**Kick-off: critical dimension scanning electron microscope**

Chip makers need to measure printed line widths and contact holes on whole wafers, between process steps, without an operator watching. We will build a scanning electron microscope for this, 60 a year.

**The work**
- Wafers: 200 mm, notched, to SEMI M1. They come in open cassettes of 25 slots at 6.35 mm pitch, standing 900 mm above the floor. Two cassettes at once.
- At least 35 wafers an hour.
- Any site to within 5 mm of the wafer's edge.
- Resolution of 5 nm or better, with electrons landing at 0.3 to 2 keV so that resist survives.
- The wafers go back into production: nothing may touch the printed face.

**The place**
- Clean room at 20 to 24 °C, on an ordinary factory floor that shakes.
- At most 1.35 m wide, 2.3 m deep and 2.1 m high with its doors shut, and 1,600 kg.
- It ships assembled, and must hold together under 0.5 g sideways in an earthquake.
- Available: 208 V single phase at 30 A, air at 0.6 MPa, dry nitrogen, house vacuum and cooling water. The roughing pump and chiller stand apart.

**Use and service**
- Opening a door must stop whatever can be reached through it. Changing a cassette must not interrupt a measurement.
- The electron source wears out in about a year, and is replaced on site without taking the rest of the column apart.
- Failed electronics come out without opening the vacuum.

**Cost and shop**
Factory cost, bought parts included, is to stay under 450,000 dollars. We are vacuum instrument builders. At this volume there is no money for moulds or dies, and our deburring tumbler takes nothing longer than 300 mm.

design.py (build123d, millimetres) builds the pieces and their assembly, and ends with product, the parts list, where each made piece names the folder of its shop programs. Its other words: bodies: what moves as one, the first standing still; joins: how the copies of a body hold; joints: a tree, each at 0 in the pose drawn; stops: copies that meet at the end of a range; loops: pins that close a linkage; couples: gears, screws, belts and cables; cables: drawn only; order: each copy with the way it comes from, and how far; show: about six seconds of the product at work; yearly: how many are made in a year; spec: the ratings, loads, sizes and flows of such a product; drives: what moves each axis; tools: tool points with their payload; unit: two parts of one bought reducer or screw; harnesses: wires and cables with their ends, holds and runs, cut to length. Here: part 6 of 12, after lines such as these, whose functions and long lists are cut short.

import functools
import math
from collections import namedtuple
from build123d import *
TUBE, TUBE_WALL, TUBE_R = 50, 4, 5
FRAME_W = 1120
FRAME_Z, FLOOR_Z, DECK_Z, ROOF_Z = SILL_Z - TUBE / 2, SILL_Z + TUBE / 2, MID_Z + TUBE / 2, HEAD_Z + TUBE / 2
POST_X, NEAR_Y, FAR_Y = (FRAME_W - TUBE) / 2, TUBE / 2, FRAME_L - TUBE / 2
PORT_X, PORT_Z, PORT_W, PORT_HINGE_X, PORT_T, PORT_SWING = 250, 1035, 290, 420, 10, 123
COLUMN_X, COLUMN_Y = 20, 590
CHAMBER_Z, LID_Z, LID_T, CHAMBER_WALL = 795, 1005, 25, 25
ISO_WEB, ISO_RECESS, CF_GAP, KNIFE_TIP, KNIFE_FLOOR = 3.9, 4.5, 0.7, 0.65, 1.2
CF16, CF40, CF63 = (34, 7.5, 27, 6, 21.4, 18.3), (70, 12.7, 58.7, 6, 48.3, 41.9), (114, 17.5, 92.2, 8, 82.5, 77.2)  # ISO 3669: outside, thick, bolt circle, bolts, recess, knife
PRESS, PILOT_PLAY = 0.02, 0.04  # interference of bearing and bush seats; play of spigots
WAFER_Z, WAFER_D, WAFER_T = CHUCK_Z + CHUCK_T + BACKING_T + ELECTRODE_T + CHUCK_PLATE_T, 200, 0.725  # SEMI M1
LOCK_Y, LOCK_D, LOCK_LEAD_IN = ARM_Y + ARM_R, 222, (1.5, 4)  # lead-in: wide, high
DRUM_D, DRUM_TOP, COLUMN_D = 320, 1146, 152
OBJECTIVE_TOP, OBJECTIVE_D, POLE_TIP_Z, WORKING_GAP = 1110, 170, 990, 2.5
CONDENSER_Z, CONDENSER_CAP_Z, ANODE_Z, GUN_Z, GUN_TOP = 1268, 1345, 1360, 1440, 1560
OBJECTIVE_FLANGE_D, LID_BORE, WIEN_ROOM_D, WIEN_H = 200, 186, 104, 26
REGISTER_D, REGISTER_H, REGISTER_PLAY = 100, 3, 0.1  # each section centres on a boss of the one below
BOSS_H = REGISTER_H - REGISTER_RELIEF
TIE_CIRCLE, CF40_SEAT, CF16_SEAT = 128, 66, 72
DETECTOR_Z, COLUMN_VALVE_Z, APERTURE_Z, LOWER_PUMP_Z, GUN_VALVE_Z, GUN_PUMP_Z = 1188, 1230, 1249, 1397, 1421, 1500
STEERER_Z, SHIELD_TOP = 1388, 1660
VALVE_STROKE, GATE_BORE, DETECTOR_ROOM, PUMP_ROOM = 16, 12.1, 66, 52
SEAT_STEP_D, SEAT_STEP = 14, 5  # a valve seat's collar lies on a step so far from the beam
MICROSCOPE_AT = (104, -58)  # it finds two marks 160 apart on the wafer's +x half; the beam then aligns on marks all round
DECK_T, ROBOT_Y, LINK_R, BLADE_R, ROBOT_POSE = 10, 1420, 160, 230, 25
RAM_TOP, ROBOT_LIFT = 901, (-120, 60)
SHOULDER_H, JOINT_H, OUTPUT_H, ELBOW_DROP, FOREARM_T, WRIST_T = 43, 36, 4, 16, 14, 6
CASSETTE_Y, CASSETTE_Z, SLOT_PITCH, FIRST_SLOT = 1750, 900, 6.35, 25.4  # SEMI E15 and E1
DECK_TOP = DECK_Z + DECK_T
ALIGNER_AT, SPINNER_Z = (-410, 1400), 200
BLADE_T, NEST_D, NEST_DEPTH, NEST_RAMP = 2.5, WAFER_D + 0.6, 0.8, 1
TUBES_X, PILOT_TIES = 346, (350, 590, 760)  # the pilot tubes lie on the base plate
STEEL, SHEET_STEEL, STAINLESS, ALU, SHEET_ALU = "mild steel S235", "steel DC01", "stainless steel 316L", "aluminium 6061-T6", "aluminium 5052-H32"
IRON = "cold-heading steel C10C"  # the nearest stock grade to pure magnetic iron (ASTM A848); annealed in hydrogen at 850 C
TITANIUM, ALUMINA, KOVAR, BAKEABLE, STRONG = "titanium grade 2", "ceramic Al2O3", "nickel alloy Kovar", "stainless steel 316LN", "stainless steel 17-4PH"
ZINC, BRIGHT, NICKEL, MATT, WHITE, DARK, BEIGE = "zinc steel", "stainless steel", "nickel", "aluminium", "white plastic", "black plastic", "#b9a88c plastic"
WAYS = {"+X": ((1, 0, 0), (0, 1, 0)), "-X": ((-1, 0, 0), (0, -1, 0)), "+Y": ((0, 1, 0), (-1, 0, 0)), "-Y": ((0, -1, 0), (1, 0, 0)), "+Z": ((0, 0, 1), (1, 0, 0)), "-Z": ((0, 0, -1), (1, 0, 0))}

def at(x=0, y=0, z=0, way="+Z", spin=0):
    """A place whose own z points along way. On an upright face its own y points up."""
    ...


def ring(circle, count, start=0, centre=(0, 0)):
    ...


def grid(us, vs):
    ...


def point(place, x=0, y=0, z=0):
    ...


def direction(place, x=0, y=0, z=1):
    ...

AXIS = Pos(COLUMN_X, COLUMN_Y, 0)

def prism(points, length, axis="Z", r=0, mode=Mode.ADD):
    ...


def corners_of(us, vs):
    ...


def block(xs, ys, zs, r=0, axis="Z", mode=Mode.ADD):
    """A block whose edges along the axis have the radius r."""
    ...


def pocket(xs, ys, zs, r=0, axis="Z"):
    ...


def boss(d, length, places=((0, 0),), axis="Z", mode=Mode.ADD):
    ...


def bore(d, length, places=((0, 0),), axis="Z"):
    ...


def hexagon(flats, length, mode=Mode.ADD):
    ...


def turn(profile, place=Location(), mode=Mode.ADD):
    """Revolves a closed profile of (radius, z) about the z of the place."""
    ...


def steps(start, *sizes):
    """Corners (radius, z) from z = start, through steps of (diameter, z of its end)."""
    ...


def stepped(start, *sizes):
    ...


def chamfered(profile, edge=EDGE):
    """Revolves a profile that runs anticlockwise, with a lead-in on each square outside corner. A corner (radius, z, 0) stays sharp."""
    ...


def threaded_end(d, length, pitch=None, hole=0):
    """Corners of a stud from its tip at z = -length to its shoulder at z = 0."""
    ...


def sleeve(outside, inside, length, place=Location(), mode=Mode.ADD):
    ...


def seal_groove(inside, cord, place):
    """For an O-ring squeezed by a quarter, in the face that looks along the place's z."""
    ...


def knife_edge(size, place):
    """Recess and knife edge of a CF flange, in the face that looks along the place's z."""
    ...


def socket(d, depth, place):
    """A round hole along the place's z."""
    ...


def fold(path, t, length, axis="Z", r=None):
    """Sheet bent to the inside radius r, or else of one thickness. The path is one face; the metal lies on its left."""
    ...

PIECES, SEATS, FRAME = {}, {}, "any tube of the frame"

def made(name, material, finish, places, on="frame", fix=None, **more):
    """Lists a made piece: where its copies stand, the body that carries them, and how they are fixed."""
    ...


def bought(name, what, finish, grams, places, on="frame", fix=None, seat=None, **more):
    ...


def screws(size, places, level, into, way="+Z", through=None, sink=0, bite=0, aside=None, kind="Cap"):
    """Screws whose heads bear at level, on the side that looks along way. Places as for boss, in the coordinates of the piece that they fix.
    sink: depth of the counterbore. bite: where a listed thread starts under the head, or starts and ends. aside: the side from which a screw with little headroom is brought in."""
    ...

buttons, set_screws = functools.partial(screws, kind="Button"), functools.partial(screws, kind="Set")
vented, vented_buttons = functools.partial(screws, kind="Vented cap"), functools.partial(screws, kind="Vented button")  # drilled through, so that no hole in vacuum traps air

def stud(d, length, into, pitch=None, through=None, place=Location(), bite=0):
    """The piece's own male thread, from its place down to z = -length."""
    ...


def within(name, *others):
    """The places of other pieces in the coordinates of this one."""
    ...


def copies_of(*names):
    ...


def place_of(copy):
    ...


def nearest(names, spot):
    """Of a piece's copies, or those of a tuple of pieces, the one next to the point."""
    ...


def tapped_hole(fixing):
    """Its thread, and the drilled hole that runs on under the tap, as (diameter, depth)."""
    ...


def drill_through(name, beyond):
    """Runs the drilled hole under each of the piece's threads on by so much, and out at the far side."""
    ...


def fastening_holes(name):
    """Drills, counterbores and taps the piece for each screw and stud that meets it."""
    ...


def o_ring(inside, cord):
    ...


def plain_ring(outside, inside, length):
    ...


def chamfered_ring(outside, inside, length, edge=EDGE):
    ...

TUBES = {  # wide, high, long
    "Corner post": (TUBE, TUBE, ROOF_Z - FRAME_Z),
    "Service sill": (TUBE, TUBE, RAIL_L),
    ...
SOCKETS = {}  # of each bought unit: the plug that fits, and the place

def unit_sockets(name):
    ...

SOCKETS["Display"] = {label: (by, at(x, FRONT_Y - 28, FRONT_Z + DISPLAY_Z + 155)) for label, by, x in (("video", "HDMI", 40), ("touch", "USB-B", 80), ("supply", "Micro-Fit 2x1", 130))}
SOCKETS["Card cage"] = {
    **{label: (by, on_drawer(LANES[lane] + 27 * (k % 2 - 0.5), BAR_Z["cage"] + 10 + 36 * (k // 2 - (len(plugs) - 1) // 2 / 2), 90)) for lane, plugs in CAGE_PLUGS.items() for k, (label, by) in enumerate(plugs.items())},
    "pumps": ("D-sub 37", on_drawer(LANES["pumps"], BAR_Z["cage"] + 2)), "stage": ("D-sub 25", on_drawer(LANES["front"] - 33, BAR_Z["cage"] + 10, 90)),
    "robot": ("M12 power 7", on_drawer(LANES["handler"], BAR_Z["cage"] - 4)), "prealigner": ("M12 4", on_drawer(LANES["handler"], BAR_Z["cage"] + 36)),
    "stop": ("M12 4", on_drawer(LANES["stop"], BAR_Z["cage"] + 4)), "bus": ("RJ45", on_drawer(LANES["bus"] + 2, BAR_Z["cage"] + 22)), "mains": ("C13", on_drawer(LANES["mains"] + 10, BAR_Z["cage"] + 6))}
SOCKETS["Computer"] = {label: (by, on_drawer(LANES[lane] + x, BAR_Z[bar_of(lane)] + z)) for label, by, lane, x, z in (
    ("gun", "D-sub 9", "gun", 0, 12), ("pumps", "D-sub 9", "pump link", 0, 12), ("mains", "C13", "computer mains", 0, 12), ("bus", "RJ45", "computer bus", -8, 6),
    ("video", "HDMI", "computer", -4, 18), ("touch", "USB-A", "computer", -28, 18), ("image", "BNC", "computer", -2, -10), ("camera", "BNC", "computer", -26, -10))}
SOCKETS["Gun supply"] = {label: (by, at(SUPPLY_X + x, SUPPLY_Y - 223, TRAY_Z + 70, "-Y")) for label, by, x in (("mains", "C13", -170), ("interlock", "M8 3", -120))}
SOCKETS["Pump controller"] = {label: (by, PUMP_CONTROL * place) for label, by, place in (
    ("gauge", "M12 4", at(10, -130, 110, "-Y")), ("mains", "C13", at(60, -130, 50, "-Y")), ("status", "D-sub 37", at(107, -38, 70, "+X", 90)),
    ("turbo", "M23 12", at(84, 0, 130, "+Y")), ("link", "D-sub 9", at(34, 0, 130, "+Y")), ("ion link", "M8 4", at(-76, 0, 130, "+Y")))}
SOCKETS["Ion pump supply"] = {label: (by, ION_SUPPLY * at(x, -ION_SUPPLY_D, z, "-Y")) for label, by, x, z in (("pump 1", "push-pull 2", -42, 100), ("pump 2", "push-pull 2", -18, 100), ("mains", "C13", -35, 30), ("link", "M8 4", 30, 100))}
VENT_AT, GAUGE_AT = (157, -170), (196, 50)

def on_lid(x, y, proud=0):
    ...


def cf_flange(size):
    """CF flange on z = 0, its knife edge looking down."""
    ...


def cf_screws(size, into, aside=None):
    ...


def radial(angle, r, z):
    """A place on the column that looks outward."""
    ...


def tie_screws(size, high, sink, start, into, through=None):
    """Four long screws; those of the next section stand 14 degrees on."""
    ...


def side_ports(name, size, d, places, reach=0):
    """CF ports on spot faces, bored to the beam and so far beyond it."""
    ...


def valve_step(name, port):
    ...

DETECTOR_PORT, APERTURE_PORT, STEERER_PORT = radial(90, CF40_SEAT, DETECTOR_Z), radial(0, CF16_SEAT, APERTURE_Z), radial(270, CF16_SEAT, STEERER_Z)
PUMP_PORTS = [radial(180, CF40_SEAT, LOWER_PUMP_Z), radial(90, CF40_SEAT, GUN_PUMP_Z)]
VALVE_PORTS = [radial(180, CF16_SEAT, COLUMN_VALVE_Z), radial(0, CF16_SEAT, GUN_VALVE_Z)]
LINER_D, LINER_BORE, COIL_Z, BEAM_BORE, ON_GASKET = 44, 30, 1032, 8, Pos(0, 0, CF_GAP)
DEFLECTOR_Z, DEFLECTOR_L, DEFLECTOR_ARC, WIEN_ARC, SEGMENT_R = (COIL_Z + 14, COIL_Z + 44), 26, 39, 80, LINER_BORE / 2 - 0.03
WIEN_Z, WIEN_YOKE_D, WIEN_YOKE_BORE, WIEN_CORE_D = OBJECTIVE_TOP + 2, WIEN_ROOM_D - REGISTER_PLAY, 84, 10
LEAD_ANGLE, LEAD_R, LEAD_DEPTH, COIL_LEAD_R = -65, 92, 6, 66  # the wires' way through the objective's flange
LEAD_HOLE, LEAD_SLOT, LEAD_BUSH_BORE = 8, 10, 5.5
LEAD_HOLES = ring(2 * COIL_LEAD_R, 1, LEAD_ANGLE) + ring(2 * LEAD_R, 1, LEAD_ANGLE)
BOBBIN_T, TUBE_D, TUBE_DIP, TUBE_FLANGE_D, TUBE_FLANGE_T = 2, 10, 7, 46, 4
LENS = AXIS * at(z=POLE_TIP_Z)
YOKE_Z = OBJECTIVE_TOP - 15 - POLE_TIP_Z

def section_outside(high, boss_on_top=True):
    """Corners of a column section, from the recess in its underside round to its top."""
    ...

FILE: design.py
@made("Lead bush", "PEEK", BEIGE, [AXIS * at(x, y, OBJECTIVE_TOP - LEAD_DEPTH) for x, y in LEAD_HOLES])
def make_lead_bush():  # keeps the lens wires off the edges of the pole
    low, collar = POLE_TIP_Z + YOKE_Z + 0.5 - OBJECTIVE_TOP + LEAD_DEPTH, 1
    with BuildPart() as p:
        chamfered([*steps(low, (LEAD_HOLE - REGISTER_PLAY, 0), (LEAD_SLOT - 0.5, collar)), (LEAD_BUSH_BORE / 2, collar, 0), (LEAD_BUSH_BORE / 2, low, 0)], 0.3)
    return p.part


POLE_VENTS = [Rot(0, 0, angle) * at(z=70, way="+X") for angle in (60, 180, 300)]  # the room round the coil's can is pumped through them


@made("Outer pole", IRON, NICKEL, LENS)
def make_outer_pole():
    r = OBJECTIVE_D / 2
    with BuildPart() as p:
        chamfered([(24, 0, 0), (30, 0), (r, 30), (r, YOKE_Z), (r - 10.5, YOKE_Z), (r - 10.5, 44), (r - 11, 42), (r - 11, 35), (r - 15, 35), (24, 6)])
        for vent in POLE_VENTS:
            socket(6, (0, r + 1), vent)
        fastening_holes("Outer pole")
    return p.part


def bobbin(outside, inside, high):
    with BuildPart() as p:
        sleeve(outside, inside, (0, high))
        sleeve(outside, inside + 2 * BOBBIN_T, (BOBBIN_T, high - BOBBIN_T), mode=Mode.SUBTRACT)
    return p.part


OBJECTIVE_WINDING, CONDENSER_WINDING, WIEN_WINDING = (1400, 1, 0.7), (1000, 1, 0.7), (300, 0.4, 0.15)  # turns, wire, amperes
OBJECTIVE_BOBBIN, CONDENSER_BOBBIN = (146, 64.1, POLE_TIP_Z + YOKE_Z - COIL_Z), (104, 36.1, 56)  # flange, bore, height


def winding(outside, inside, high):
    return plain_ring(outside - 4, inside + 2 * BOBBIN_T, (BOBBIN_T, high - BOBBIN_T))


@made("Objective bobbin", STAINLESS, BRIGHT, AXIS * at(z=COIL_Z))
def make_objective_bobbin():  # leads the coil's heat into the pole
    spool = bobbin(*OBJECTIVE_BOBBIN)
    with BuildPart() as p:
        add(spool)
        bore(LEAD_HOLE, (OBJECTIVE_BOBBIN[2] - BOBBIN_T, OBJECTIVE_BOBBIN[2]), LEAD_HOLES[:1])
    return p.part


@made("Objective coil", "copper winding", "copper", AXIS * at(z=COIL_Z))
def make_objective_coil():  # 10 ohms
    return winding(*OBJECTIVE_BOBBIN)


CAN_T, HEADER_PIN_L = 0.8, 4


@made("Coil can", STAINLESS, BRIGHT, AXIS * at(z=COIL_Z))
def make_coil_can():  # laser welded to both rims of the bobbin and leak tested: the vacuum meets none of the winding
    flange, _, high = OBJECTIVE_BOBBIN
    return plain_ring(flange + 2 * CAN_T, flange, (0, high))


@bought("Coil header", "two-pin glass-to-metal header for welding, stainless, 8 dia, 3 A", BRIGHT, 1, AXIS * at(*LEAD_HOLES[0], POLE_TIP_Z + YOKE_Z, spin=LEAD_ANGLE), material=STAINLESS)
def make_coil_header():
    with BuildPart() as p:
        boss(LEAD_HOLE, (-BOBBIN_T, 0))
        boss(1, (0, HEADER_PIN_L), grid(2, 0))
    return p.part


@made("Pole centring ring", "PEEK", BEIGE, AXIS * at(z=COIL_Z - 7))
def make_pole_centring_ring():
    return chamfered_ring(OBJECTIVE_D - 22 + 4 * PRESS, 64 - 4 * PRESS, (0, 7))


@made("Gap insulator", ALUMINA, "white ceramic", LENS)
def make_gap_insulator():
    return plain_ring(47.9, 32, (-1, 5))


@made("Control electrode", TITANIUM, "titanium", AXIS * at(z=WAFER_Z + WAFER_T + WORKING_GAP))
def make_control_electrode():
    high = POLE_TIP_Z - 1 - WAFER_Z - WAFER_T - WORKING_GAP
    with BuildPart() as p:
        turn([(3, 0), (16, 0), (22, 2), (22, high), (16, high), (13, 1.5), (3, 1.5)])
    return p.part


LINER_LEAD_D = 3
LINER_LEADS = [(45 * k, z + DEFLECTOR_L / 2) for z in DEFLECTOR_Z for k in range(8)] + [(angle, WIEN_Z + WIEN_H / 2) for angle in (90, 270, 30, 210)]  # the last two earth the Wien poles


@made("Beam liner", ALUMINA, "white ceramic", AXIS * at(z=COIL_Z))
def make_beam_liner():  # carries the deflectors and the Wien filter, with a hole for each one's wire
    """A semiconducting glaze covers the bore between the electrodes, and drains its charge to the Inner pole and the earthed Wien poles."""
    with BuildPart() as p:
        sleeve(LINER_D - 0.1, LINER_BORE, (0, DRUM_TOP - COIL_Z - 2))
        for angle, z in LINER_LEADS:
            socket(LINER_LEAD_D, (BEAM_BORE, LINER_D), Rot(0, 0, angle) * at(z=z - COIL_Z, way="+X"))
    return p.part


def pole_segment(angle, length):
    with BuildPart() as p:
        with BuildSketch(Plane.XZ.rotated((0, 0, -angle / 2))), Locations((BEAM_BORE, 0)):
            Rectangle(SEGMENT_R - BEAM_BORE, length, align=Align.MIN)
        revolve(axis=Axis.Z, revolution_arc=angle)
    return p.part


@made("Deflector plate", TITANIUM, "titanium", [AXIS * at(z=z, spin=45 * k) for z in DEFLECTOR_Z for k in range(8)])
def make_deflector_plate():  # two octupoles
    return pole_segment(DEFLECTOR_ARC, DEFLECTOR_L)


@made("Wien electrode", TITANIUM, "titanium", [AXIS * at(z=WIEN_Z, spin=spin) for spin in (90, 270)])
def make_wien_electrode():
    return pole_segment(WIEN_ARC, WIEN_H)


@made("Wien pole", KOVAR, NICKEL, [AXIS * at(z=WIEN_Z, spin=spin) for spin in (0, 180)])
def make_wien_pole():
    return pole_segment(WIEN_ARC, WIEN_H)


WIEN_CORES, WIEN_COIL_L = [radial(angle, LINER_D / 2 + 0.5, WIEN_Z + WIEN_H / 2) for angle in (0, 180)], 16


@made("Wien yoke", IRON, NICKEL, AXIS * at(z=WIEN_Z), fix=vented_buttons("M3x10", ring(94, 2, 135), WIEN_H - 5, "Column base", "-Z", sink=WIEN_H - 5))
def make_wien_yoke():  # closes the filter's magnetic circuit
    with BuildPart() as p:
        chamfered(corners_of((WIEN_YOKE_BORE / 2, WIEN_YOKE_D / 2), (0, WIEN_H)))
        bore(WIEN_CORE_D, WIEN_ROOM_D, [(0, WIEN_H / 2)], "X")
        fastening_holes("Wien yoke")
    return p.part


@made("Wien core", IRON, NICKEL, WIEN_CORES)
def make_wien_core():
    return chamfered_ring(WIEN_CORE_D + 2 * PRESS, 0, (0, 28))


@made("Wien coil", "copper winding", "copper", [place * Pos(0, 0, 1) for place in WIEN_CORES])
def make_wien_coil():  # 2.2 ohms; polyimide-covered wire, wound dry and baked, so that it pumps out
    return plain_ring(22, WIEN_CORE_D + 0.2, (0, WIEN_COIL_L))


@bought("Microscope", "optical alignment microscope with vacuum window, M32 nose, lamp 24 V 5 W", "black paint", 650, AXIS * at(*MICROSCOPE_AT, DRUM_TOP), fix=stud(32, 10, "Column base", 1))
def make_microscope():
    with BuildPart() as p:
        stepped(WAFER_Z + 20 - DRUM_TOP, (26, -10), (32, 0), (68, 6), (44, 66))
        block(44, 44, (66, 134), r=3)
        seal_groove(56, 3, at(way="-Z"))
        fastening_holes("Microscope")
    return p.part


@bought("Camera", "CCD camera, C-mount, 24 V 3 W", "#8d8f90 paint", 150, AXIS * at(MICROSCOPE_AT[0], MICROSCOPE_AT[1] - 22, 1233, "-Y"), fix=stud(25.4, 4, "Microscope", 0.794))
def make_camera():
    with BuildPart() as p:
        boss(25.4, (-4, 0))
        block((-14, 66), 33, (0, 32), r=2)
    return p.part


@made("Detector housing", STAINLESS, BRIGHT, AXIS * at(z=DRUM_TOP), fix=tie_screws("M6x100", CONDENSER_Z - DRUM_TOP, 32, 38, "Column base"))
def make_detector_housing():
    high = CONDENSER_Z - DRUM_TOP
    top = high + REGISTER_H
    with BuildPart() as p:
        chamfered([*section_outside(high), *steps(high + BOSS_H, (TUBE_D + 3, top - 2.6)), *((r, z, 0) for r, z in steps(top - 2.6, (TUBE_D + 0.2, top - TUBE_DIP - 1), (BEAM_BORE, DETECTOR_ROOM))), *steps(DETECTOR_ROOM, (56, REGISTER_H))])
        side_ports("Detector housing", CF40, 35, [DETECTOR_PORT])
        side_ports("Detector housing", CF16, GATE_BORE, [VALVE_PORTS[0], APERTURE_PORT], 12)
        valve_step("Detector housing", VALVE_PORTS[0])
        fastening_holes("Detector housing")
    return p.part


@bought("Metal seal", "silver-plated metal C-ring 66 x 2.25, as squeezed", "silver", 4, [AXIS * at(z=z + REGISTER_H - 2.25) for z in (DRUM_TOP, GUN_Z)])
def make_metal_seal():
    return plain_ring(73.1, 68, (0, 2.25))


YOKE_FLOOR, YOKE_BORE, CORE_SEAT, CONDENSER_GAP = 15, 108, 28, 8


@made("Condenser yoke", IRON, NICKEL, AXIS * at(z=CONDENSER_Z))
def make_condenser_yoke():
    high = CONDENSER_CAP_Z - CONDENSER_Z
    with BuildPart() as p:
        chamfered([*section_outside(high, False), *steps(high, (YOKE_BORE, YOKE_FLOOR), (CORE_SEAT, REGISTER_H))])
        socket(16, (0, 3), within("Condenser yoke", "Coil socket")[0])
        socket(7, (-25, 0), within("Condenser yoke", "Coil socket")[0])
        fastening_holes("Condenser yoke")
    return p.part


@made("Condenser pole", IRON, NICKEL, AXIS * at(z=CONDENSER_Z))
def make_condenser_pole():
    tip, hole = CONDENSER_CAP_Z - CONDENSER_Z - REGISTER_H - CONDENSER_GAP, TUBE_D / 2 + 0.25
    with BuildPart() as p:
        chamfered([(hole, REGISTER_H, 0), *steps(REGISTER_H, (CORE_SEAT + 3 * PRESS, YOKE_FLOOR), (36, tip - 10)), (9, tip), (hole, tip, 0)])
    return p.part


@made("Condenser bobbin", ALU, MATT, AXIS * at(z=CONDENSER_Z + YOKE_FLOOR))
def make_condenser_bobbin():
    return bobbin(*CONDENSER_BOBBIN)


@made("Condenser coil", "copper winding", "copper", AXIS * at(z=CONDENSER_Z + YOKE_FLOOR))
def make_condenser_coil():  # 4.8 ohms
    return winding(*CONDENSER_BOBBIN)


COIL_PORT = radial(90, COLUMN_D / 2 - 1, CONDENSER_Z + 45)


@bought("Coil socket", "two-pole socket M8 with its plug", NICKEL, 15, COIL_PORT, fix=stud(8, 8, "Condenser yoke", 1))
def make_coil_socket():
    with BuildPart() as p:
        stepped(-8, (8, 0), (14, 4), (10, 26))
    return p.part


@made("Condenser cap", IRON, NICKEL, AXIS * at(z=CONDENSER_CAP_Z), fix=tie_screws("M6x100", ANODE_Z - CONDENSER_CAP_Z, 7, 52, "Detector housing", "Condenser yoke"))
def make_condenser_cap():
    high, hole = ANODE_Z - CONDENSER_CAP_Z, TUBE_D / 2 + 0.25
    with BuildPart() as p:
        chamfered([(hole, -REGISTER_H, 0), *steps(-REGISTER_H, (YOKE_BORE - REGISTER_PLAY, 0), (COLUMN_D, high), (REGISTER_D - REGISTER_PLAY, high + BOSS_H)), (hole, high + BOSS_H, 0)])
        fastening_holes("Condenser cap")
    return p.part


TUBE_Z, TUBE_TOP = CONDENSER_Z + REGISTER_H - TUBE_DIP, ANODE_Z + REGISTER_H + TUBE_FLANGE_T


@made("Liner tube", STAINLESS, BRIGHT, AXIS * at(z=TUBE_Z))
def make_liner_tube():  # carries the vacuum through the condenser, whose coil stays in air
    with BuildPart() as p:  # the nose leads it into the Liner seal
        turn([(BEAM_BORE / 2, 0), (TUBE_D / 2 - 0.7, 0), (TUBE_D / 2, 2.5), (TUBE_D / 2, TUBE_TOP - TUBE_Z), (BEAM_BORE / 2, TUBE_TOP - TUBE_Z)])
    return p.part


@made("Liner flange", STAINLESS, BRIGHT, AXIS * at(z=ANODE_Z + REGISTER_H))
def make_liner_flange():
    return chamfered_ring(TUBE_FLANGE_D - 0.1, TUBE_D + 0.1, (0, TUBE_FLANGE_T), 0.3)


@bought("Liner seal", "ORING 10x2", "black rubber", 0, AXIS * at(z=CONDENSER_Z + REGISTER_H - 1.5), material="rubber FKM")
def make_liner_seal():
    return o_ring(TUBE_D, 2)


@made("Anode housing", BAKEABLE, BRIGHT, AXIS * at(z=ANODE_Z), fix=tie_screws("M6x100", GUN_Z - ANODE_Z, 7, 38, "Condenser yoke", "Condenser cap"))
def make_anode_housing():
    high = GUN_Z - ANODE_Z
    with BuildPart() as p:
        chamfered([*section_outside(high), (BEAM_BORE / 2, high + BOSS_H, 0), (BEAM_BORE / 2, PUMP_ROOM, 0), *steps(PUMP_ROOM, (40, REGISTER_H + TUBE_FLANGE_T), (TUBE_FLANGE_D, REGISTER_H))])
        seal_groove(66, 3, at(z=high + REGISTER_H))
        side_ports("Anode housing", CF40, 25, PUMP_PORTS[:1])
        side_ports("Anode housing", CF16, GATE_BORE, [VALVE_PORTS[1], STEERER_PORT], 12)
        valve_step("Anode housing", VALVE_PORTS[1])
        fastening_holes("Anode housing")
    return p.part


@made("Anode", TITANIUM, "titanium", AXIS * at(z=GUN_Z + BOSS_H), fix=stud(16, 8, "Anode housing", 1))
def make_anode():  # its narrow bore holds gas back from the gun
    with BuildPart() as p:
        turn([*threaded_end(16, 8, 1, hole=3), (20, 0), (20, 21, 6), (1.5, 21)])
        bore(3, (0, 21), grid(23, 0))  # for a pin spanner; they vent the seat
    return p.part


@made("Gun chamber", BAKEABLE, BRIGHT, AXIS * at(z=GUN_Z), fix=tie_screws("M6x100", GUN_TOP - GUN_Z, 30, 52, "Anode housing"))
def make_gun_chamber():
    with BuildPart() as p:
        chamfered([*section_outside(GUN_TOP - GUN_Z, False), (31, GUN_TOP - GUN_Z, 0), (31, REGISTER_H)])
        knife_edge(CF63, at(z=GUN_TOP - GUN_Z))
        side_ports("Gun chamber", CF40, 35, PUMP_PORTS[1:])
        fastening_holes("Gun chamber")
    return p.part


GUN, INSULATOR_L, INSULATOR_STEP = AXIS * at(z=GUN_TOP) * ON_GASKET, 58, 46
CATHODE = GUN * at(0, 0, 1.2, "-Z")
WELL_D, WELL_DEPTH, STEM_D, GUN_PIN_D, GUN_PIN_L = 28, 39, 20, 1.5, 34
GUN_PIN_HOLE = GUN_PIN_D + 0.1  # with the gap for the braze
INSULATOR_D, COLLAR_WALL, COLLAR_FREE, COLLAR_LAP = 38, 0.5, 9, 4
COLLAR_FOOT_D, COLLAR_SINK = 45, 1  # the collar centres in the flange
GUN_PLAY = 0.02  # on the diameter of each pilot between emitter and extractor
SOCKET_D, SOCKET_L, SOCKET_BORE, NOSE_L, EMITTER_SPIGOT, HEATER_PIN_L = 22, 16, 12, 2, 6, 3.5
EXTRACTOR_D, EXTRACTOR_PILOT, EXTRACTOR_STEP, EXTRACTOR_L = 41, 35, 2.5, 42
HEATER_PINS, SOCKET_VENT = grid(5, 0), (2, 5.5)  # the vent: diameter, height
GUN_PINS = [*((x, y, INSULATOR_L + NOSE_L + HEATER_PIN_L) for x, y in HEATER_PINS), (0, 7.5, INSULATOR_L), (0, -12.5, INSULATOR_STEP)]  # where they end: heater, heater, suppressor, extractor


@made("Gun flange", BAKEABLE, BRIGHT, GUN, fix=cf_screws(CF63, "Gun chamber"))
def make_gun_flange():
    with BuildPart() as p:
        cf_flange(CF63)
        bore(WELL_D, (0, CF63[1]))
        bore(COLLAR_FOOT_D, (0, KNIFE_FLOOR + COLLAR_SINK))
        fastening_holes("Gun flange")
    return p.part


@made("Gun collar", KOVAR, NICKEL, CATHODE)
def make_gun_collar():  # a thin sleeve, brazed round the ceramic; its free length takes up the flange's greater shrinkage
    inside, high = INSULATOR_D + PILOT_PLAY, COLLAR_FREE + COLLAR_LAP
    with BuildPart() as p:
        turn([(inside / 2, -COLLAR_SINK), *steps(-COLLAR_SINK, (COLLAR_FOOT_D - PILOT_PLAY, 0.5), (inside + 2 * COLLAR_WALL, high)), (inside / 2, high)])
    return p.part


@made("Gun insulator", ALUMINA, "white ceramic", CATHODE)
def make_gun_insulator():  # body and nose are ground in one chucking, and centre extractor and emitter
    with BuildPart() as p:
        stepped(COLLAR_FREE, (INSULATOR_D, INSULATOR_STEP), (STEM_D, INSULATOR_L), (SOCKET_BORE - GUN_PLAY, INSULATOR_L + NOSE_L))
        bore(WELL_D, (0, WELL_DEPTH))
        bore(GUN_PIN_HOLE, (0, INSULATOR_L + NOSE_L), [pin[:2] for pin in GUN_PINS])
    return p.part


@made("Gun pin", KOVAR, NICKEL, [CATHODE * Pos(x, y, z - GUN_PIN_L) for x, y, z in GUN_PINS])
def make_gun_pin():
    with BuildPart() as p:
        boss(GUN_PIN_D, (0, GUN_PIN_L))
    return p.part


@bought("Heater contact", "split spring contact sleeve for two 1.5 mm pins, nickel alloy X-750, bakeable, 5 A", NICKEL, 0.06, [CATHODE * Pos(x, y, INSULATOR_L + NOSE_L) for x, y in HEATER_PINS], flexible=True)
def make_heater_contact():  # grips a gun pin with one end and a pin of the emitter with the other; drawn unspread
    length = 2 * HEATER_PIN_L + 0.5
    with BuildPart() as p:
        sleeve(GUN_PIN_D + 0.3, GUN_PIN_D - 0.1, (0, length))
        pocket(0.3, (0, GUN_PIN_D), (0, length))
    return p.part


@made("Emitter socket", KOVAR, NICKEL, CATHODE * Pos(0, 0, INSULATOR_L), fix=set_screws("M3x5", [(0, SOCKET_L - EMITTER_SPIGOT / 2)], (SOCKET_D - GUN_PLAY) / 2, "Emitter", "+X"))
def make_emitter_socket():  # one bore takes the insulator's nose and the emitter
    with BuildPart() as p:
        chamfered(corners_of((SOCKET_BORE / 2, SOCKET_D / 2), (0, SOCKET_L)), 0.3)
        bore(SOCKET_VENT[0], SOCKET_D, [(0, SOCKET_VENT[1])], "X")  # vents the room behind the emitter
        fastening_holes("Emitter socket")
    return p.part


@bought("Emitter", "Schottky emitter, centred in its suppressor cap, with a ground spigot and two heater pins, 2.4 A 5 W", "titanium", 8, CATHODE * Pos(0, 0, INSULATOR_L + SOCKET_L))
def make_emitter():  # plugs straight in as far as its shoulder
    with BuildPart() as p:
        turn([(0, -EMITTER_SPIGOT), *steps(-EMITTER_SPIGOT, (SOCKET_BORE - GUN_PLAY, 0), (17, 10)), (4, 14), (0.4, 14), (0.1, 14.3), (0, 14.3)])
        boss(GUN_PIN_D, (-EMITTER_SPIGOT - HEATER_PIN_L, -EMITTER_SPIGOT), HEATER_PINS)
    return p.part


@made("Extractor ring", KOVAR, NICKEL, CATHODE * at(0, 0, INSULATOR_STEP + 2 * EXTRACTOR_STEP, "-Z"), fix=stud(33, 7, "Extractor", 1))
def make_extractor_ring():  # its lip centres on the insulator, and its pilot centres the extractor
    shoulder, seat, lip = (k * EXTRACTOR_STEP for k in (1, 2, 3))
    with BuildPart() as p:
        chamfered([*threaded_end(33, 7, 1, hole=28), *steps(0, (EXTRACTOR_PILOT - GUN_PLAY, shoulder), (EXTRACTOR_D, lip)), *steps(lip, (INSULATOR_D + GUN_PLAY, seat), (23, shoulder)), (14, shoulder)], 0.3)
    return p.part


@made("Extractor", TITANIUM, "titanium", CATHODE * Pos(0, 0, INSULATOR_STEP + EXTRACTOR_STEP))
def make_extractor():
    r, plate = EXTRACTOR_D / 2, EXTRACTOR_L - 1.5
    with BuildPart() as p:
        turn([(r, 0), (r, EXTRACTOR_L, 4), (0.5, EXTRACTOR_L), (0.5, plate), (16, plate, 2), (16, EXTRACTOR_STEP), *steps(EXTRACTOR_STEP, (EXTRACTOR_PILOT, 0))])
        bore(10, EXTRACTOR_D, [(0, 24)], "X")  # the tip is pumped through these
        fastening_holes("Extractor")
    return p.part


GUN_PLUG, PLUG_RING = GUN * Pos(0, 0, CF63[1]), stud(36, 8, "Gun flange", 1.5)


@bought("Gun plug", "four-pole high-voltage plug 15 kV with a silicone nose", DARK, 250, GUN_PLUG)
def make_gun_plug():  # is pushed straight onto the pins, and does not turn
    with BuildPart() as p:
        stepped(1.2 - CF63[1] - WELL_DEPTH + 0.5, (WELL_D - 0.2, -tapped_hole(PLUG_RING)[1][1]), (33, -PLUG_RING.length), (WELL_D - 0.2, 70), (24, 100))
        for place in within("Gun plug", "Gun pin"):
            socket(GUN_PIN_D, (0, GUN_PIN_L), place)
    return p.part


@bought("Gun plug ring", "loose coupling ring M36 of the high-voltage plug", NICKEL, 200, GUN_PLUG, fix=PLUG_RING)
def make_gun_plug_ring():  # turns on the plug, and clamps its collar
    with BuildPart() as p:
        stepped(-PLUG_RING.length, (PLUG_RING.d, 1), (52, 24))
        bore(WELL_D + 0.2, (-PLUG_RING.length, 24))
    return p.part


SHIELD_T, SHIELD_PLAY = 1, 0.5
SHIELD, SHIELD_R = AXIS * at(0, SHIELD_PLAY, DRUM_TOP), COLUMN_D / 2 + SHIELD_PLAY  # it lies against the column at its screws
SHIELD_WINDOWS = [(port, CF40[0] + 3) for port in (DETECTOR_PORT, *PUMP_PORTS)] + [(port, CF16[0] + 3) for port in (APERTURE_PORT, STEERER_PORT, *VALVE_PORTS)] + [(COIL_PORT, 17)]


def window_angle(d):
    """Half the angle that a window takes of the shield's round, in radians."""
    return math.asin((d / 2 + 1) / SHIELD_R)


@made("Gun shield", "nickel alloy mu-metal", NICKEL, SHIELD, fix=buttons("M3x6", [(0, z - DRUM_TOP) for z in (GUN_Z + 15, GUN_TOP - 10)], -SHIELD_R - SHIELD_T, "Gun chamber", "-Y"))
def make_gun_shield():  # stands on the column base, and covers the beam from there to 186 above the emitter
    with BuildPart() as p:
        sleeve(2 * (SHIELD_R + SHIELD_T), 2 * SHIELD_R, (0, SHIELD_TOP - DRUM_TOP), Rot(0, 0, 45))
        for port, d in SHIELD_WINDOWS:  # cut in the flat, so their sides point at the axis
            out, half = Vector(*direction(port)), window_angle(d)
            planes = {r: Plane(out * r + Vector(0, 0, port.position.Z - DRUM_TOP), direction(port, 1, 0, 0), out) for r in (SHIELD_R * math.cos(half) - 0.5, SHIELD_R + 2 * SHIELD_T)}
            loft([plane * Face(Wire.make_ellipse(r * math.tan(half), d / 2)) for r, plane in planes.items()], ruled=True, mode=Mode.SUBTRACT)
        fastening_holes("Gun shield")
    return p.part


@bought("Ion pump", "ion pump 20 l/s with shielded magnets and an all-metal pump-out valve to KF16, CF40, bakeable, 5 kV 20 W", "black paint", 8750, [port * ON_GASKET for port in PUMP_PORTS],
        fix=cf_screws(CF40, ["Anode housing-1", "Gun chamber-1"], "outward"))
def make_ion_pump():  # a service cart pumps at the valve while its heating jacket bakes gun and ion pumps; the valve is drawn shut
    outlet = at(0, 0, 185, "+Y")
    with BuildPart() as p:
        cf_flange(CF40)
        boss(38, (CF40[1], 55))
        block(110, (-110, 40), (55, 165), r=6)
        boss(18, (40, 75), [(0, 110)], "Y")
        stepped(165, (28, 201), (12, 207))
        hexagon(17, (207, 215))
        turn([(0, 0), (10, 0), (10, 35.7), (15, 37), (15, 40), (0, 40)], outlet)  # KF16, ISO 2861
        socket(17.2, (37.5, 40), outlet)
        socket(16, (6, 40), outlet)
        bore(35, (0, 145))
        bore(10, (145, 173))
        fastening_holes("Ion pump")
    return p.part


@bought("Beam steerer", "electrostatic beam steerer and blanker, four plates on a CF16 feedthrough, 100 V", BRIGHT, 140, STEERER_PORT * ON_GASKET, fix=cf_screws(CF16, "Anode housing"))
def make_beam_steerer():  # aims the gun's beam down the condenser, and throws it off the aperture between frames
    beam = -CF16_SEAT - CF_GAP
    with BuildPart() as p:
        cf_flange(CF16)
        stepped(beam - 7, (11.5, beam + 7), (8, CF16[1]), (16, 40))
        pocket(3, 12, (beam - 1.5, beam + 1.5))
        fastening_holes("Beam steerer")
    return p.part


# The Wien filter turns the secondaries by 0.21 rad: they pass the screen's window 11 from the beam, and meet the scintillator 12.5 from it
SCREEN_R, SCREEN_D, SCREEN_BORE, SCREEN_L, SCREEN_END, SCREEN_FLAT, SCREEN_LAP = 3, 26, 20, 32, 1, 11, 10
WINDOW_R, WINDOW_D, SCINTILLATOR_R, SCINTILLATOR_D, MESH_T = 11, 11, 12.5, 10, 0.1
SCREEN = radial(90, SCREEN_R, DETECTOR_Z)


@bought("Detector", "side-window scintillator and photomultiplier detector with an earthed stem, CF40, 10 kV", BRIGHT, 1100, DETECTOR_PORT * ON_GASKET, fix=cf_screws(CF40, "Detector housing", "as its piece"))
def make_detector():  # the scintillator looks down from the bevelled end of its light guide
    beam = -CF40_SEAT - CF_GAP
    shoulder, middle = beam + SCREEN_R + SCREEN_L, beam + SCINTILLATOR_R
    tip = middle - SCINTILLATOR_D / 2
    with BuildPart() as p:
        cf_flange(CF40)
        stepped(shoulder - SCREEN_LAP, (SCREEN_BORE - REGISTER_PLAY, shoulder), (SCREEN_D, CF40[1]), (44, 150))
        prism([(-3, tip), (-2, tip), (3, tip + SCINTILLATOR_D), (3, shoulder), (-3, shoulder)], SCINTILLATOR_D + 1, "X")
        boss(SCINTILLATOR_D - 0.2, (-3.5, -3), [(0, middle)], "Y")
        fastening_holes("Detector")
    return p.part


@made("Detector screen", STAINLESS, BRIGHT, SCREEN, fix=vented_buttons("M3x10", [(0, SCREEN_L - SCREEN_LAP / 2)], -SCREEN_FLAT, "Detector", "-Y", bite=1))
def make_detector_screen():  # an earthed box that keeps the scintillator's field off the beam
    with BuildPart() as p:
        chamfered([(0, 0), *steps(0, (SCREEN_D, SCREEN_L)), (SCREEN_BORE / 2, SCREEN_L, 0), (SCREEN_BORE / 2, SCREEN_END), (0, SCREEN_END)], 0.3)
        pocket(SCREEN_D, (-SCREEN_D, -SCREEN_FLAT), (0, SCREEN_L - 1.5))
        bore(WINDOW_D, (-SCREEN_D, 0), [(0, WINDOW_R - SCREEN_R)], "Y")
        fastening_holes("Detector screen")
    return p.part


@bought("Screen mesh", "etched stainless mesh in a frame for spot welding, pitch 0.1, 70% open", BRIGHT, 0.1, SCREEN * at(0, -SCREEN_FLAT, WINDOW_R - SCREEN_R, "-Y"), material=STAINLESS)
def make_screen_mesh():
    with BuildPart() as p:
        with BuildSketch():
            Rectangle(WINDOW_D + 2, WINDOW_D + 3)
            with GridLocations(WINDOW_D / 3, WINDOW_D / 3, 3, 3):
                Rectangle(3.1, 3.1, mode=Mode.SUBTRACT)
        extrude(amount=MESH_T)
    return p.part


APERTURE_DRIVE = "motorised aperture changer CF16 with platinum strip, two self-locking piezo motors and encoders, 24 V 2 W"
APERTURE_PITCH, APERTURE_SLIDER = 2, (56, 66)
APERTURE_RANGE = (-APERTURE_PITCH - 0.5, APERTURE_PITCH + 0.5)


@bought("Aperture drive", APERTURE_DRIVE, BRIGHT, 280, APERTURE_PORT * ON_GASKET, fix=cf_screws(CF16, "Detector housing"))
def make_aperture_drive():
    with BuildPart() as p:
        cf_flange(CF16)
        stepped(CF16[1], (16, 45), (19, 100))
        boss(7, (0, 22), [(0, 39)], "X")
        boss(16, (22, 56), [(0, 39)], "X")
        bore(8.06, (0, APERTURE_SLIDER[0]))
        pocket(10.1, 10.1, [z + travel for z, travel in zip(APERTURE_SLIDER, APERTURE_RANGE)])
        fastening_holes("Aperture drive")
    return p.part


@bought("Aperture holder", APERTURE_DRIVE, BRIGHT, 50, APERTURE_PORT * ON_GASKET, on="aperture")
def make_aperture_holder():
    beam = -CF16_SEAT - CF_GAP
    with BuildPart() as p:
        boss(8, (beam + 8, APERTURE_SLIDER[0]))
        block(10, 10, APERTURE_SLIDER)
        block(6, 1, (beam - 6, beam + 8))
        bore(0.5, 1, [(0, beam + k * APERTURE_PITCH) for k in (-1, 0, 1)], "Y")
    return p.part


BEAM_VALVE, VALVES = "isolation valve CF16 with FKM-sheathed taper plug and air cylinder, air to open, spring to close", ["column valve", "gun valve"]
VALVE_CONE = [(3.5, -8), (5.25, 7)]  # radius, and distance from the beam when shut

@made("Valve seat", STAINLESS, BRIGHT, [port * Pos(0, 0, -CF16_SEAT) for port in VALVE_PORTS])
def make_valve_seat():  # brazed with its collar on the step, and only then drilled down the beam's bore; the plug wedges into its polished cone and shuts both holes
    (_, inner), (_, outer) = VALVE_CONE
    with BuildPart() as p:
        turn([*VALVE_CONE[::-1], *steps(inner, (GATE_BORE - 0.06, SEAT_STEP), (SEAT_STEP_D - 0.2, outer))])
        bore(3, GATE_BORE, axis="Y")
    return p.part


@bought("Valve actuator", BEAM_VALVE, "black paint", 380, [port * ON_GASKET for port in VALVE_PORTS], fix=cf_screws(CF16, ["Detector housing-1", "Anode housing-1"], "outward"))
def make_valve_actuator():
    with BuildPart() as p:
        cf_flange(CF16)
        boss(18, (CF16[1], 34))
        block(40, (-20, 34), (34, 90), r=4)
        bore(12.06, (0, 70))
        pocket(26.1, 26.1, (69 - VALVE_STROKE, 78), r=3)
        fastening_holes("Valve actuator")
    return p.part


@bought("Valve gate", BEAM_VALVE, BRIGHT, 130, [port * ON_GASKET for port in VALVE_PORTS], on=VALVES)
def make_valve_gate():
    (tip_r, tip), (root_r, root) = ((r, z + VALVE_STROKE - CF16_SEAT - CF_GAP) for r, z in VALVE_CONE)
    with BuildPart() as p:
        turn([(0, tip), (tip_r, tip), *steps(root, (2 * root_r, root + 2), (12, 70)), (0, 70)])
        block(26, 26, (70, 78), r=3)
    return p.part


@bought("Valve knob", "manual override knob 36 mm, M6", "#7d1512 plastic", 15, VALVE_PORTS[0] * ON_GASKET * at(20, 16, 42, "+X"), fix=stud(6, 6, "Valve actuator-1"))
def make_valve_knob():
    with BuildPart() as p:
        turn([(0, -6), (3, -6), (3, 0), (8, 0), (8, 12), (18, 12), (18, 26, 4), (0, 26)])
    return p.part


def on_knife(*ports):
    return [port * Pos(0, 0, -KNIFE_TIP) for port in ports]


@bought("Gasket CF16", "copper gasket CF16", "copper", 3, on_knife(APERTURE_PORT, *VALVE_PORTS, STEERER_PORT))
def make_gasket_cf16():
    return plain_ring(CF16[4] - 0.15, 16, (0, 2))


@bought("Gasket CF40", "copper gasket CF40", "copper", 13, on_knife(DETECTOR_PORT, *PUMP_PORTS, on_lid(*GAUGE_AT)))
def make_gasket_cf40():
    return plain_ring(CF40[4] - 0.15, 37, (0, 2))


@bought("Gasket CF63", "copper gasket CF63", "copper", 38, on_knife(AXIS * at(z=GUN_TOP)))
def make_gasket_cf63():
    return plain_ring(CF63[4] - 0.15, 63.7, (0, 2))


# ---------------------------------------------------------------- wafer handler

RAM, RAM_L = 80, 275
RAM_WELL, UPPER_WAY_Z, FOREARM_WAY_Z = 180, 16, 8  # depth of the ram's socket well; roofs of the cable ways under both links
ROBOT = at(COLUMN_X, ROBOT_Y, DECK_Z)
SHOULDER = at(COLUMN_X, ROBOT_Y, RAM_TOP)
UPPER_ARM = SHOULDER * at(z=SHOULDER_H + OUTPUT_H, spin=ROBOT_POSE)
ELBOW = UPPER_ARM * Pos(LINK_R, 0, -ELBOW_DROP)
FOREARM = ELBOW * at(z=JOINT_H + OUTPUT_H, spin=180 - 2 * ROBOT_POSE)
WRIST = FOREARM * Pos(LINK_R, 0, FOREARM_T)
HAND = WRIST * at(z=JOINT_H + OUTPUT_H, spin=90 + ROBOT_POSE)
LOCK_REACH = round(ROBOT_POSE + math.degrees(math.asin((ROBOT_Y - COLUMN_Y - LOCK_Y - BLADE_R) / (2 * LINK_R))))  # the shoulder's turn that brings the blade into the lock
LIFT_COLUMN = "lifting actuator with servo motor, ball screw, brake, four servo amplifiers and through wiring, 180 stroke, 300 N, 24 V 80 W"
SHOULDER_DRIVE, JOINT_DRIVE = "hollow-shaft strain wave servo actuator size 14, 6.8 N m, 24 V 40 W", "hollow-shaft strain wave servo actuator size 8, 2 N m, 24 V 15 W"


@made("Deck", ALU, MATT, at(0, ROBOT_Y, DECK_Z), fix=[screws("M6x25", grid(2 * POST_X, (-120, 400)), DECK_T, FRAME), screws("M6x25", grid((COLUMN_X - 55, COLUMN_X + 55), 110), DECK_T, "Lift column")])
def make_deck():
    with BuildPart() as p:
        block(FRAME_W - 10, (-150, 425), (0, DECK_T), r=6)
        with BuildSketch():
            with Locations((COLUMN_X, 0)):
                RectangleRounded(RAM + 8, RAM + 8, 10)
            with Locations((330, 30)), GridLocations(150, 30, 2, 10):  # the clean air leaves downward
                SlotOverall(130, 12)
        extrude(amount=DECK_T, mode=Mode.SUBTRACT)
        fastening_holes("Deck")
    return p.part


SOCKETS["Lift column"] = {"robot": ("M23 7", ROBOT * at(-20, -65, -85, "-Y"))}


@bought("Lift column", LIFT_COLUMN, MATT, 6500, ROBOT)
def make_lift_column():
    foot = RAM_TOP - RAM_L - DECK_Z
    with BuildPart() as p:
        block(130, 130, (-RAM_L - 10, 0), r=8)
        unit_sockets("Lift column")
        pocket(RAM + 0.1, RAM + 0.1, (foot, 0), r=8)
        pocket(RAM + 10.2, RAM + 10.2, (foot + ROBOT_LIFT[0], foot + ROBOT_LIFT[1] + 20), r=8)
        fastening_holes("Lift column")
    return p.part


@bought("Lift ram", LIFT_COLUMN, MATT, 1800, SHOULDER, on="robot lift")
def make_lift_ram():
    with BuildPart() as p:
        block(RAM, RAM, (-RAM_L, 0), r=8)
        block(RAM + 10, RAM + 10, (-RAM_L, 20 - RAM_L), r=8)
        bore(48, (-RAM_WELL, 0))
        fastening_holes("Lift ram")
    return p.part


def actuator_case(name, d, high, hollow):
    with BuildPart() as p:
        block(d + 6, d + 6, (0, 5), r=5)
        boss(d, (5, high))
        bore(d / 2 + 0.06, (high - 16, high))
        bore(d - 12, (high - 22, high - 12))
        bore(hollow, (0, high))
        fastening_holes(name)
    return p.part


def actuator_output(name, d, high, hollow):
    with BuildPart() as p:
        stepped(high - 21.95, (d - 13, high - 12.05), (d / 2, high + 0.5), (d - 8, high + OUTPUT_H))
        bore(hollow, (0, high + OUTPUT_H))
        fastening_holes(name)
    return p.part


@bought("Shoulder drive", SHOULDER_DRIVE, "black paint", 950, SHOULDER, on="robot lift", fix=screws("M4x12", grid(62, 62), 5, "Lift ram"))
def make_shoulder_drive():
    return actuator_case("Shoulder drive", 68, SHOULDER_H, 13)


@bought("Shoulder output", SHOULDER_DRIVE, BRIGHT, 250, SHOULDER, on="upper arm")
def make_shoulder_output():
    return actuator_output("Shoulder output", 68, SHOULDER_H, 13)


@bought("Joint drive", JOINT_DRIVE, "black paint", 320, [ELBOW, WRIST], on=["upper arm", "forearm"], fix=screws("M4x12", grid(47, 47), 5, ["Upper arm-1", "Forearm-1"]))
def make_joint_drive():
    return actuator_case("Joint drive", 52, JOINT_H, 7)


@bought("Joint output", JOINT_DRIVE, BRIGHT, 80, [link * Pos(0, 0, -JOINT_H - OUTPUT_H) for link in (FOREARM, HAND)], on=["forearm", "hand"])
def make_joint_output():
    return actuator_output("Joint output", 52, JOINT_H, 7)


@made("Upper arm", ALU, MATT, UPPER_ARM, on="upper arm", fix=screws("M4x16", ring(26, 4, 45), 9, "Shoulder output", sink=11, bite=9))
def make_upper_arm():
    with BuildPart() as p:
        prism([(-35, -35, 34), (LINK_R, -35), (LINK_R, 35), (-35, 35, 34)], (0, 20))
        boss(90, (-ELBOW_DROP - 10, 20), [(LINK_R, 0)])
        fillet(p.edges().filter_by(Axis.Z).filter_by_position(Axis.X, LINK_R - 40, LINK_R - 10).group_by(Axis.X)[-1], 10)
        pocket((LINK_R - 30, LINK_R + 30), 60, (-ELBOW_DROP, 20), r=6)
        pocket((30, LINK_R - 55), 50, (0, UPPER_WAY_Z), r=8)
        pocket((-6, 40), 9, (0, UPPER_WAY_Z), r=4.4)
        pocket((LINK_R - 55, LINK_R), 12, (-ELBOW_DROP - 10, -ELBOW_DROP - 3))
        bore(20, (-ELBOW_DROP - 10, 0), [(LINK_R, 0)])
        fastening_holes("Upper arm")
        drill_through("Upper arm", ELBOW_DROP)
    return p.part


@made("Forearm", ALU, MATT, FOREARM, on="forearm", fix=screws("M3x12", ring(22, 4, 45), 7, "Joint output", sink=7, bite=7))
def make_forearm():
    with BuildPart() as p:
        prism([(-31, -31, 30), (LINK_R + 31, -31, 6), (LINK_R + 31, 31, 6), (-31, 31, 30)], (0, FOREARM_T))
        pocket((30, LINK_R - 36), 44, (0, FOREARM_T - 4), r=8)
        pocket((-4, LINK_R), 7, (0, FOREARM_WAY_Z), r=3.4)
        bore(20, (0, FOREARM_T), [(LINK_R, 0)])
        fastening_holes("Forearm")
    return p.part


MOUNT_SIZE = (12, 10, 4)
TIE_MOUNTS = [UPPER_ARM * at(48, 0, UPPER_WAY_Z, "-Z"), UPPER_ARM * at(LINK_R - 36, 0, -ELBOW_DROP - 3, "-Z"), FOREARM * at(48, 0, FOREARM_T - 4, "-Z"), *(at(TUBES_X, y, CHAMBER_Z, spin=90) for y in PILOT_TIES)]


@bought("Tie mount", "cable tie mount 12 x 10 for bonding", WHITE, 0.3, TIE_MOUNTS, on=["upper arm", "upper arm", "forearm"] + ["frame"] * len(PILOT_TIES), material="PA6")
def make_tie_mount():
    length, w, h = MOUNT_SIZE
    with BuildPart() as p:
        block(length, w, (0, 1), r=1)
        block(length, 4, (0, h))
        pocket(4, 4, (1, h - 1.2))
    return p.part


@made("Wrist plate", ALU, MATT, HAND, on="hand", fix=screws("M3x12", ring(22, 4, 45), WRIST_T, "Joint output", bite=WRIST_T))
def make_wrist_plate():
    with BuildPart() as p:
        prism([(-26, -26, 25), (68, -26, 4), (68, 26, 4), (-26, 26, 25)], (0, WRIST_T))
        fastening_holes("Wrist plate")
    return p.part


@made("Blade", ALUMINA, "white ceramic", HAND * Pos(0, 0, WRIST_T), on="hand", fix=buttons("M3x8", grid((36, 58), 32), BLADE_T, "Wrist plate"))
def make_blade():  # the wafer slides down a ramp into a shallow nest
    half = [(26, 26), (110, 26, 20), (150, 58, 20), (BLADE_R + WAFER_D / 2, 58), (BLADE_R + WAFER_D / 2, 38), (BLADE_R - 48, 38, 20)]
    with BuildPart() as p:
        prism([(x, -y, *r) for x, y, *r in half] + half[::-1], (0, BLADE_T), r=5)
        turn([(0, BLADE_T - NEST_DEPTH), (NEST_D / 2, BLADE_T - NEST_DEPTH), (NEST_D / 2 + NEST_RAMP, BLADE_T), (0, BLADE_T)], at(BLADE_R), Mode.SUBTRACT)
        fastening_holes("Blade")
    return p.part


ALIGNER = "wafer prealigner with stepper motor, vacuum spinner and line sensor, 0.2 N m, 24 V 25 W"
SUCTION_Y, SUCTION_Z, SUCTION_D = -62, 100, 4  # push-in fitting for the spinner's vacuum, and its passage


SOCKETS["Prealigner"] = {"link": ("M12 4", at(*ALIGNER_AT, DECK_TOP) * at(-30, -50, 50, "-Y"))}


@bought("Prealigner", ALIGNER, MATT, 3800, at(*ALIGNER_AT, DECK_TOP), fix=screws("M5x12", grid((-110, 40), 116), 3, "Deck"))
def make_prealigner():
    with BuildPart() as p:
        block((-130, 55), 132, (0, 3), r=4)
        block((-130, 55), 100, (3, SPINNER_Z - 25), r=6)
        unit_sockets("Prealigner")
        block((-130, -112), 40, (SPINNER_Z - 25, SPINNER_Z + 45))
        block((-130, -85), 40, (SPINNER_Z + 20, SPINNER_Z + 45))
        boss(12, (SUCTION_Y, -50), [(0, SUCTION_Z)], "Y")
        bore(SUCTION_D, (SUCTION_Y, 0), [(0, SUCTION_Z)], "Y")
        bore(12.06, (SUCTION_Z - SUCTION_D, SPINNER_Z))
        bore(30, (130, 160))
        fastening_holes("Prealigner")
    return p.part


@bought("Spinner", ALIGNER, DARK, 200, at(*ALIGNER_AT, DECK_TOP), on="spinner")
def make_spinner():
    with BuildPart() as p:
        stepped(122, (12, 130.05), (29, 159.95), (12, SPINNER_Z - 6), (50, SPINNER_Z))
        bore(SUCTION_D, (0, SPINNER_Z))
        for size in ((40, 2), (2, 40)):
            pocket(*size, (SPINNER_Z - 0.5, SPINNER_Z))
        sleeve(42, 38, (SPINNER_Z - 0.5, SPINNER_Z), mode=Mode.SUBTRACT)
    return p.part


LOCATOR_L, LOCATOR_GROOVE, LOCATOR_LEAD = 183.6, 8.6, 1.5
CASSETTES = [at(s * PORT_X, CASSETTE_Y, CASSETTE_Z) for s in (-1, 1)]


@made("Cassette stand", SHEET_ALU, MATT, CASSETTES, fix=screws("M5x12", [(-138, 0), *grid([138], 140)], DECK_TOP - CASSETTE_Z + 3, "Deck"))
def make_cassette_stand():
    low = DECK_TOP - CASSETTE_Z
    with BuildPart() as p:
        fold([(-148, low), (-122, low), (-122, -3), (122, -3), (122, low), (148, low)], 3, 180, "Y")
        fastening_holes("Cassette stand")
    return p.part


@made("Cassette locator", "acetal (POM)", DARK, CASSETTES, fix=screws("M4x12", grid(0, 28), 4, "Cassette stand", sink=4))
def make_cassette_locator():  # takes the cassette's H-bar, and fits between its walls
    with BuildPart() as p:
        block(LOCATOR_L, 44, (0, 3), r=4)
        for s in (-1, 1):
            block(LOCATOR_L, (s * LOCATOR_GROOVE / 2, s * 22), (3, 8), r=4)
        chamfer(p.edges().group_by(Axis.Z)[-1], LOCATOR_LEAD)
        fastening_holes("Cassette locator")
    return p.part


@bought("Cassette", "open cassette for 25 wafers of 200 mm", "#2a2a2c plastic", 520, CASSETTES, prop=True)
def make_cassette():
    bottom, high = WAFER_D / 2 + 1.2, 203
    with BuildPart() as p:
        for s in (-1, 1):
            block((s * (bottom - 9), s * (bottom + 5)), (-45, 85), (0, high))
        block(2 * bottom, 8, (3.5, 14))
        block(2 * bottom, (-45, 85), (high - 4, high))
        with BuildSketch(Plane.XZ.offset(45)), Locations(*[(0, FIRST_SLOT + k * SLOT_PITCH) for k in range(25)]):
            Rectangle(2 * bottom, 1.8)
        extrude(amount=-90, mode=Mode.SUBTRACT)
    return p.part


# ---------------------------------------------------------------- joins, joints and order

def box_of(copy):
    w, h, length = TUBES[copy.rpartition("-")[0]]
    return [sorted(pair) for pair in zip(point(place_of(copy), -w / 2, -h / 2, 0), point(place_of(copy), w / 2, h / 2, length))]


def frame_welds():
    """Each tube is welded to those that its ends stand on."""
    boxes = {copy: box_of(copy) for copy in copies_of(*TUBES)}
    shared = lambda a, b: sorted(min(p[1], q[1]) - max(p[0], q[0]) for p, q in zip(boxes[a], boxes[b]))
    return [[a, b, "weld"] for a in boxes for b in boxes if a < b and abs(shared(a, b)[0]) < 0.01 and shared(a, b)[1] > TUBE / 4]


def joined(name, hosts, how):
    return [[copy, nearest(hosts, point(place_of(copy))), how] for copy in copies_of(name)]


def tacked(name, x, y):
    """Each copy is welded to the tube that lies at this point of it."""
    return [[copy, nearest(FRAME, point(place_of(copy), x, y)), "weld"] for copy in copies_of(name)]


def paired(name, hosts, how):
    return [[copy, host, how] for copy, host in zip(copies_of(name), copies_of(*hosts), strict=True)]


def joint(name, kind, on, moves, place, limits=None, along=(0, 0, 1), **more):
    return {"name": name, "type": kind, "on": on, "moves": moves, "at": point(place), "axis": direction(place, *along), **({"range": list(limits)} if limits else {}), **more}


def stops(name, limits, low, high=None):
    return [{"joint": name, "at": value, "between": list(pair)} for value, pair in zip(limits, (low, high or low))]


def drive(name, case, output, rated, peak, speed, brake=False):
    return {"joint": name, "by": [case, output], "rated": rated, "peak": peak, "speed": speed, "brake": brake}


def some(name, *numbers):
    return [f"{name}-{k}" for k in numbers]


def way_in(way):
    """A side such as "+Z", a place that looks that way, or moves such as "+Z 30 -Y 600" from the piece's seat outward."""
    if isinstance(way, list):
        return {"path": way}
    if not isinstance(way, str):
        return {"from": direction(way), "travel": 400}
    words = way.split()
    if len(words) <= 2:
        return {"from": list(WAYS[words[0]][0]), "travel": int(words[1]) if words[1:] else 400}
    return {"path": [[v * float(far) for v in WAYS[side][0]] for side, far in zip(words[::2], words[1::2])]}


def put(way, *names):
    return {"put": copies_of(*names), **way_in(way)}
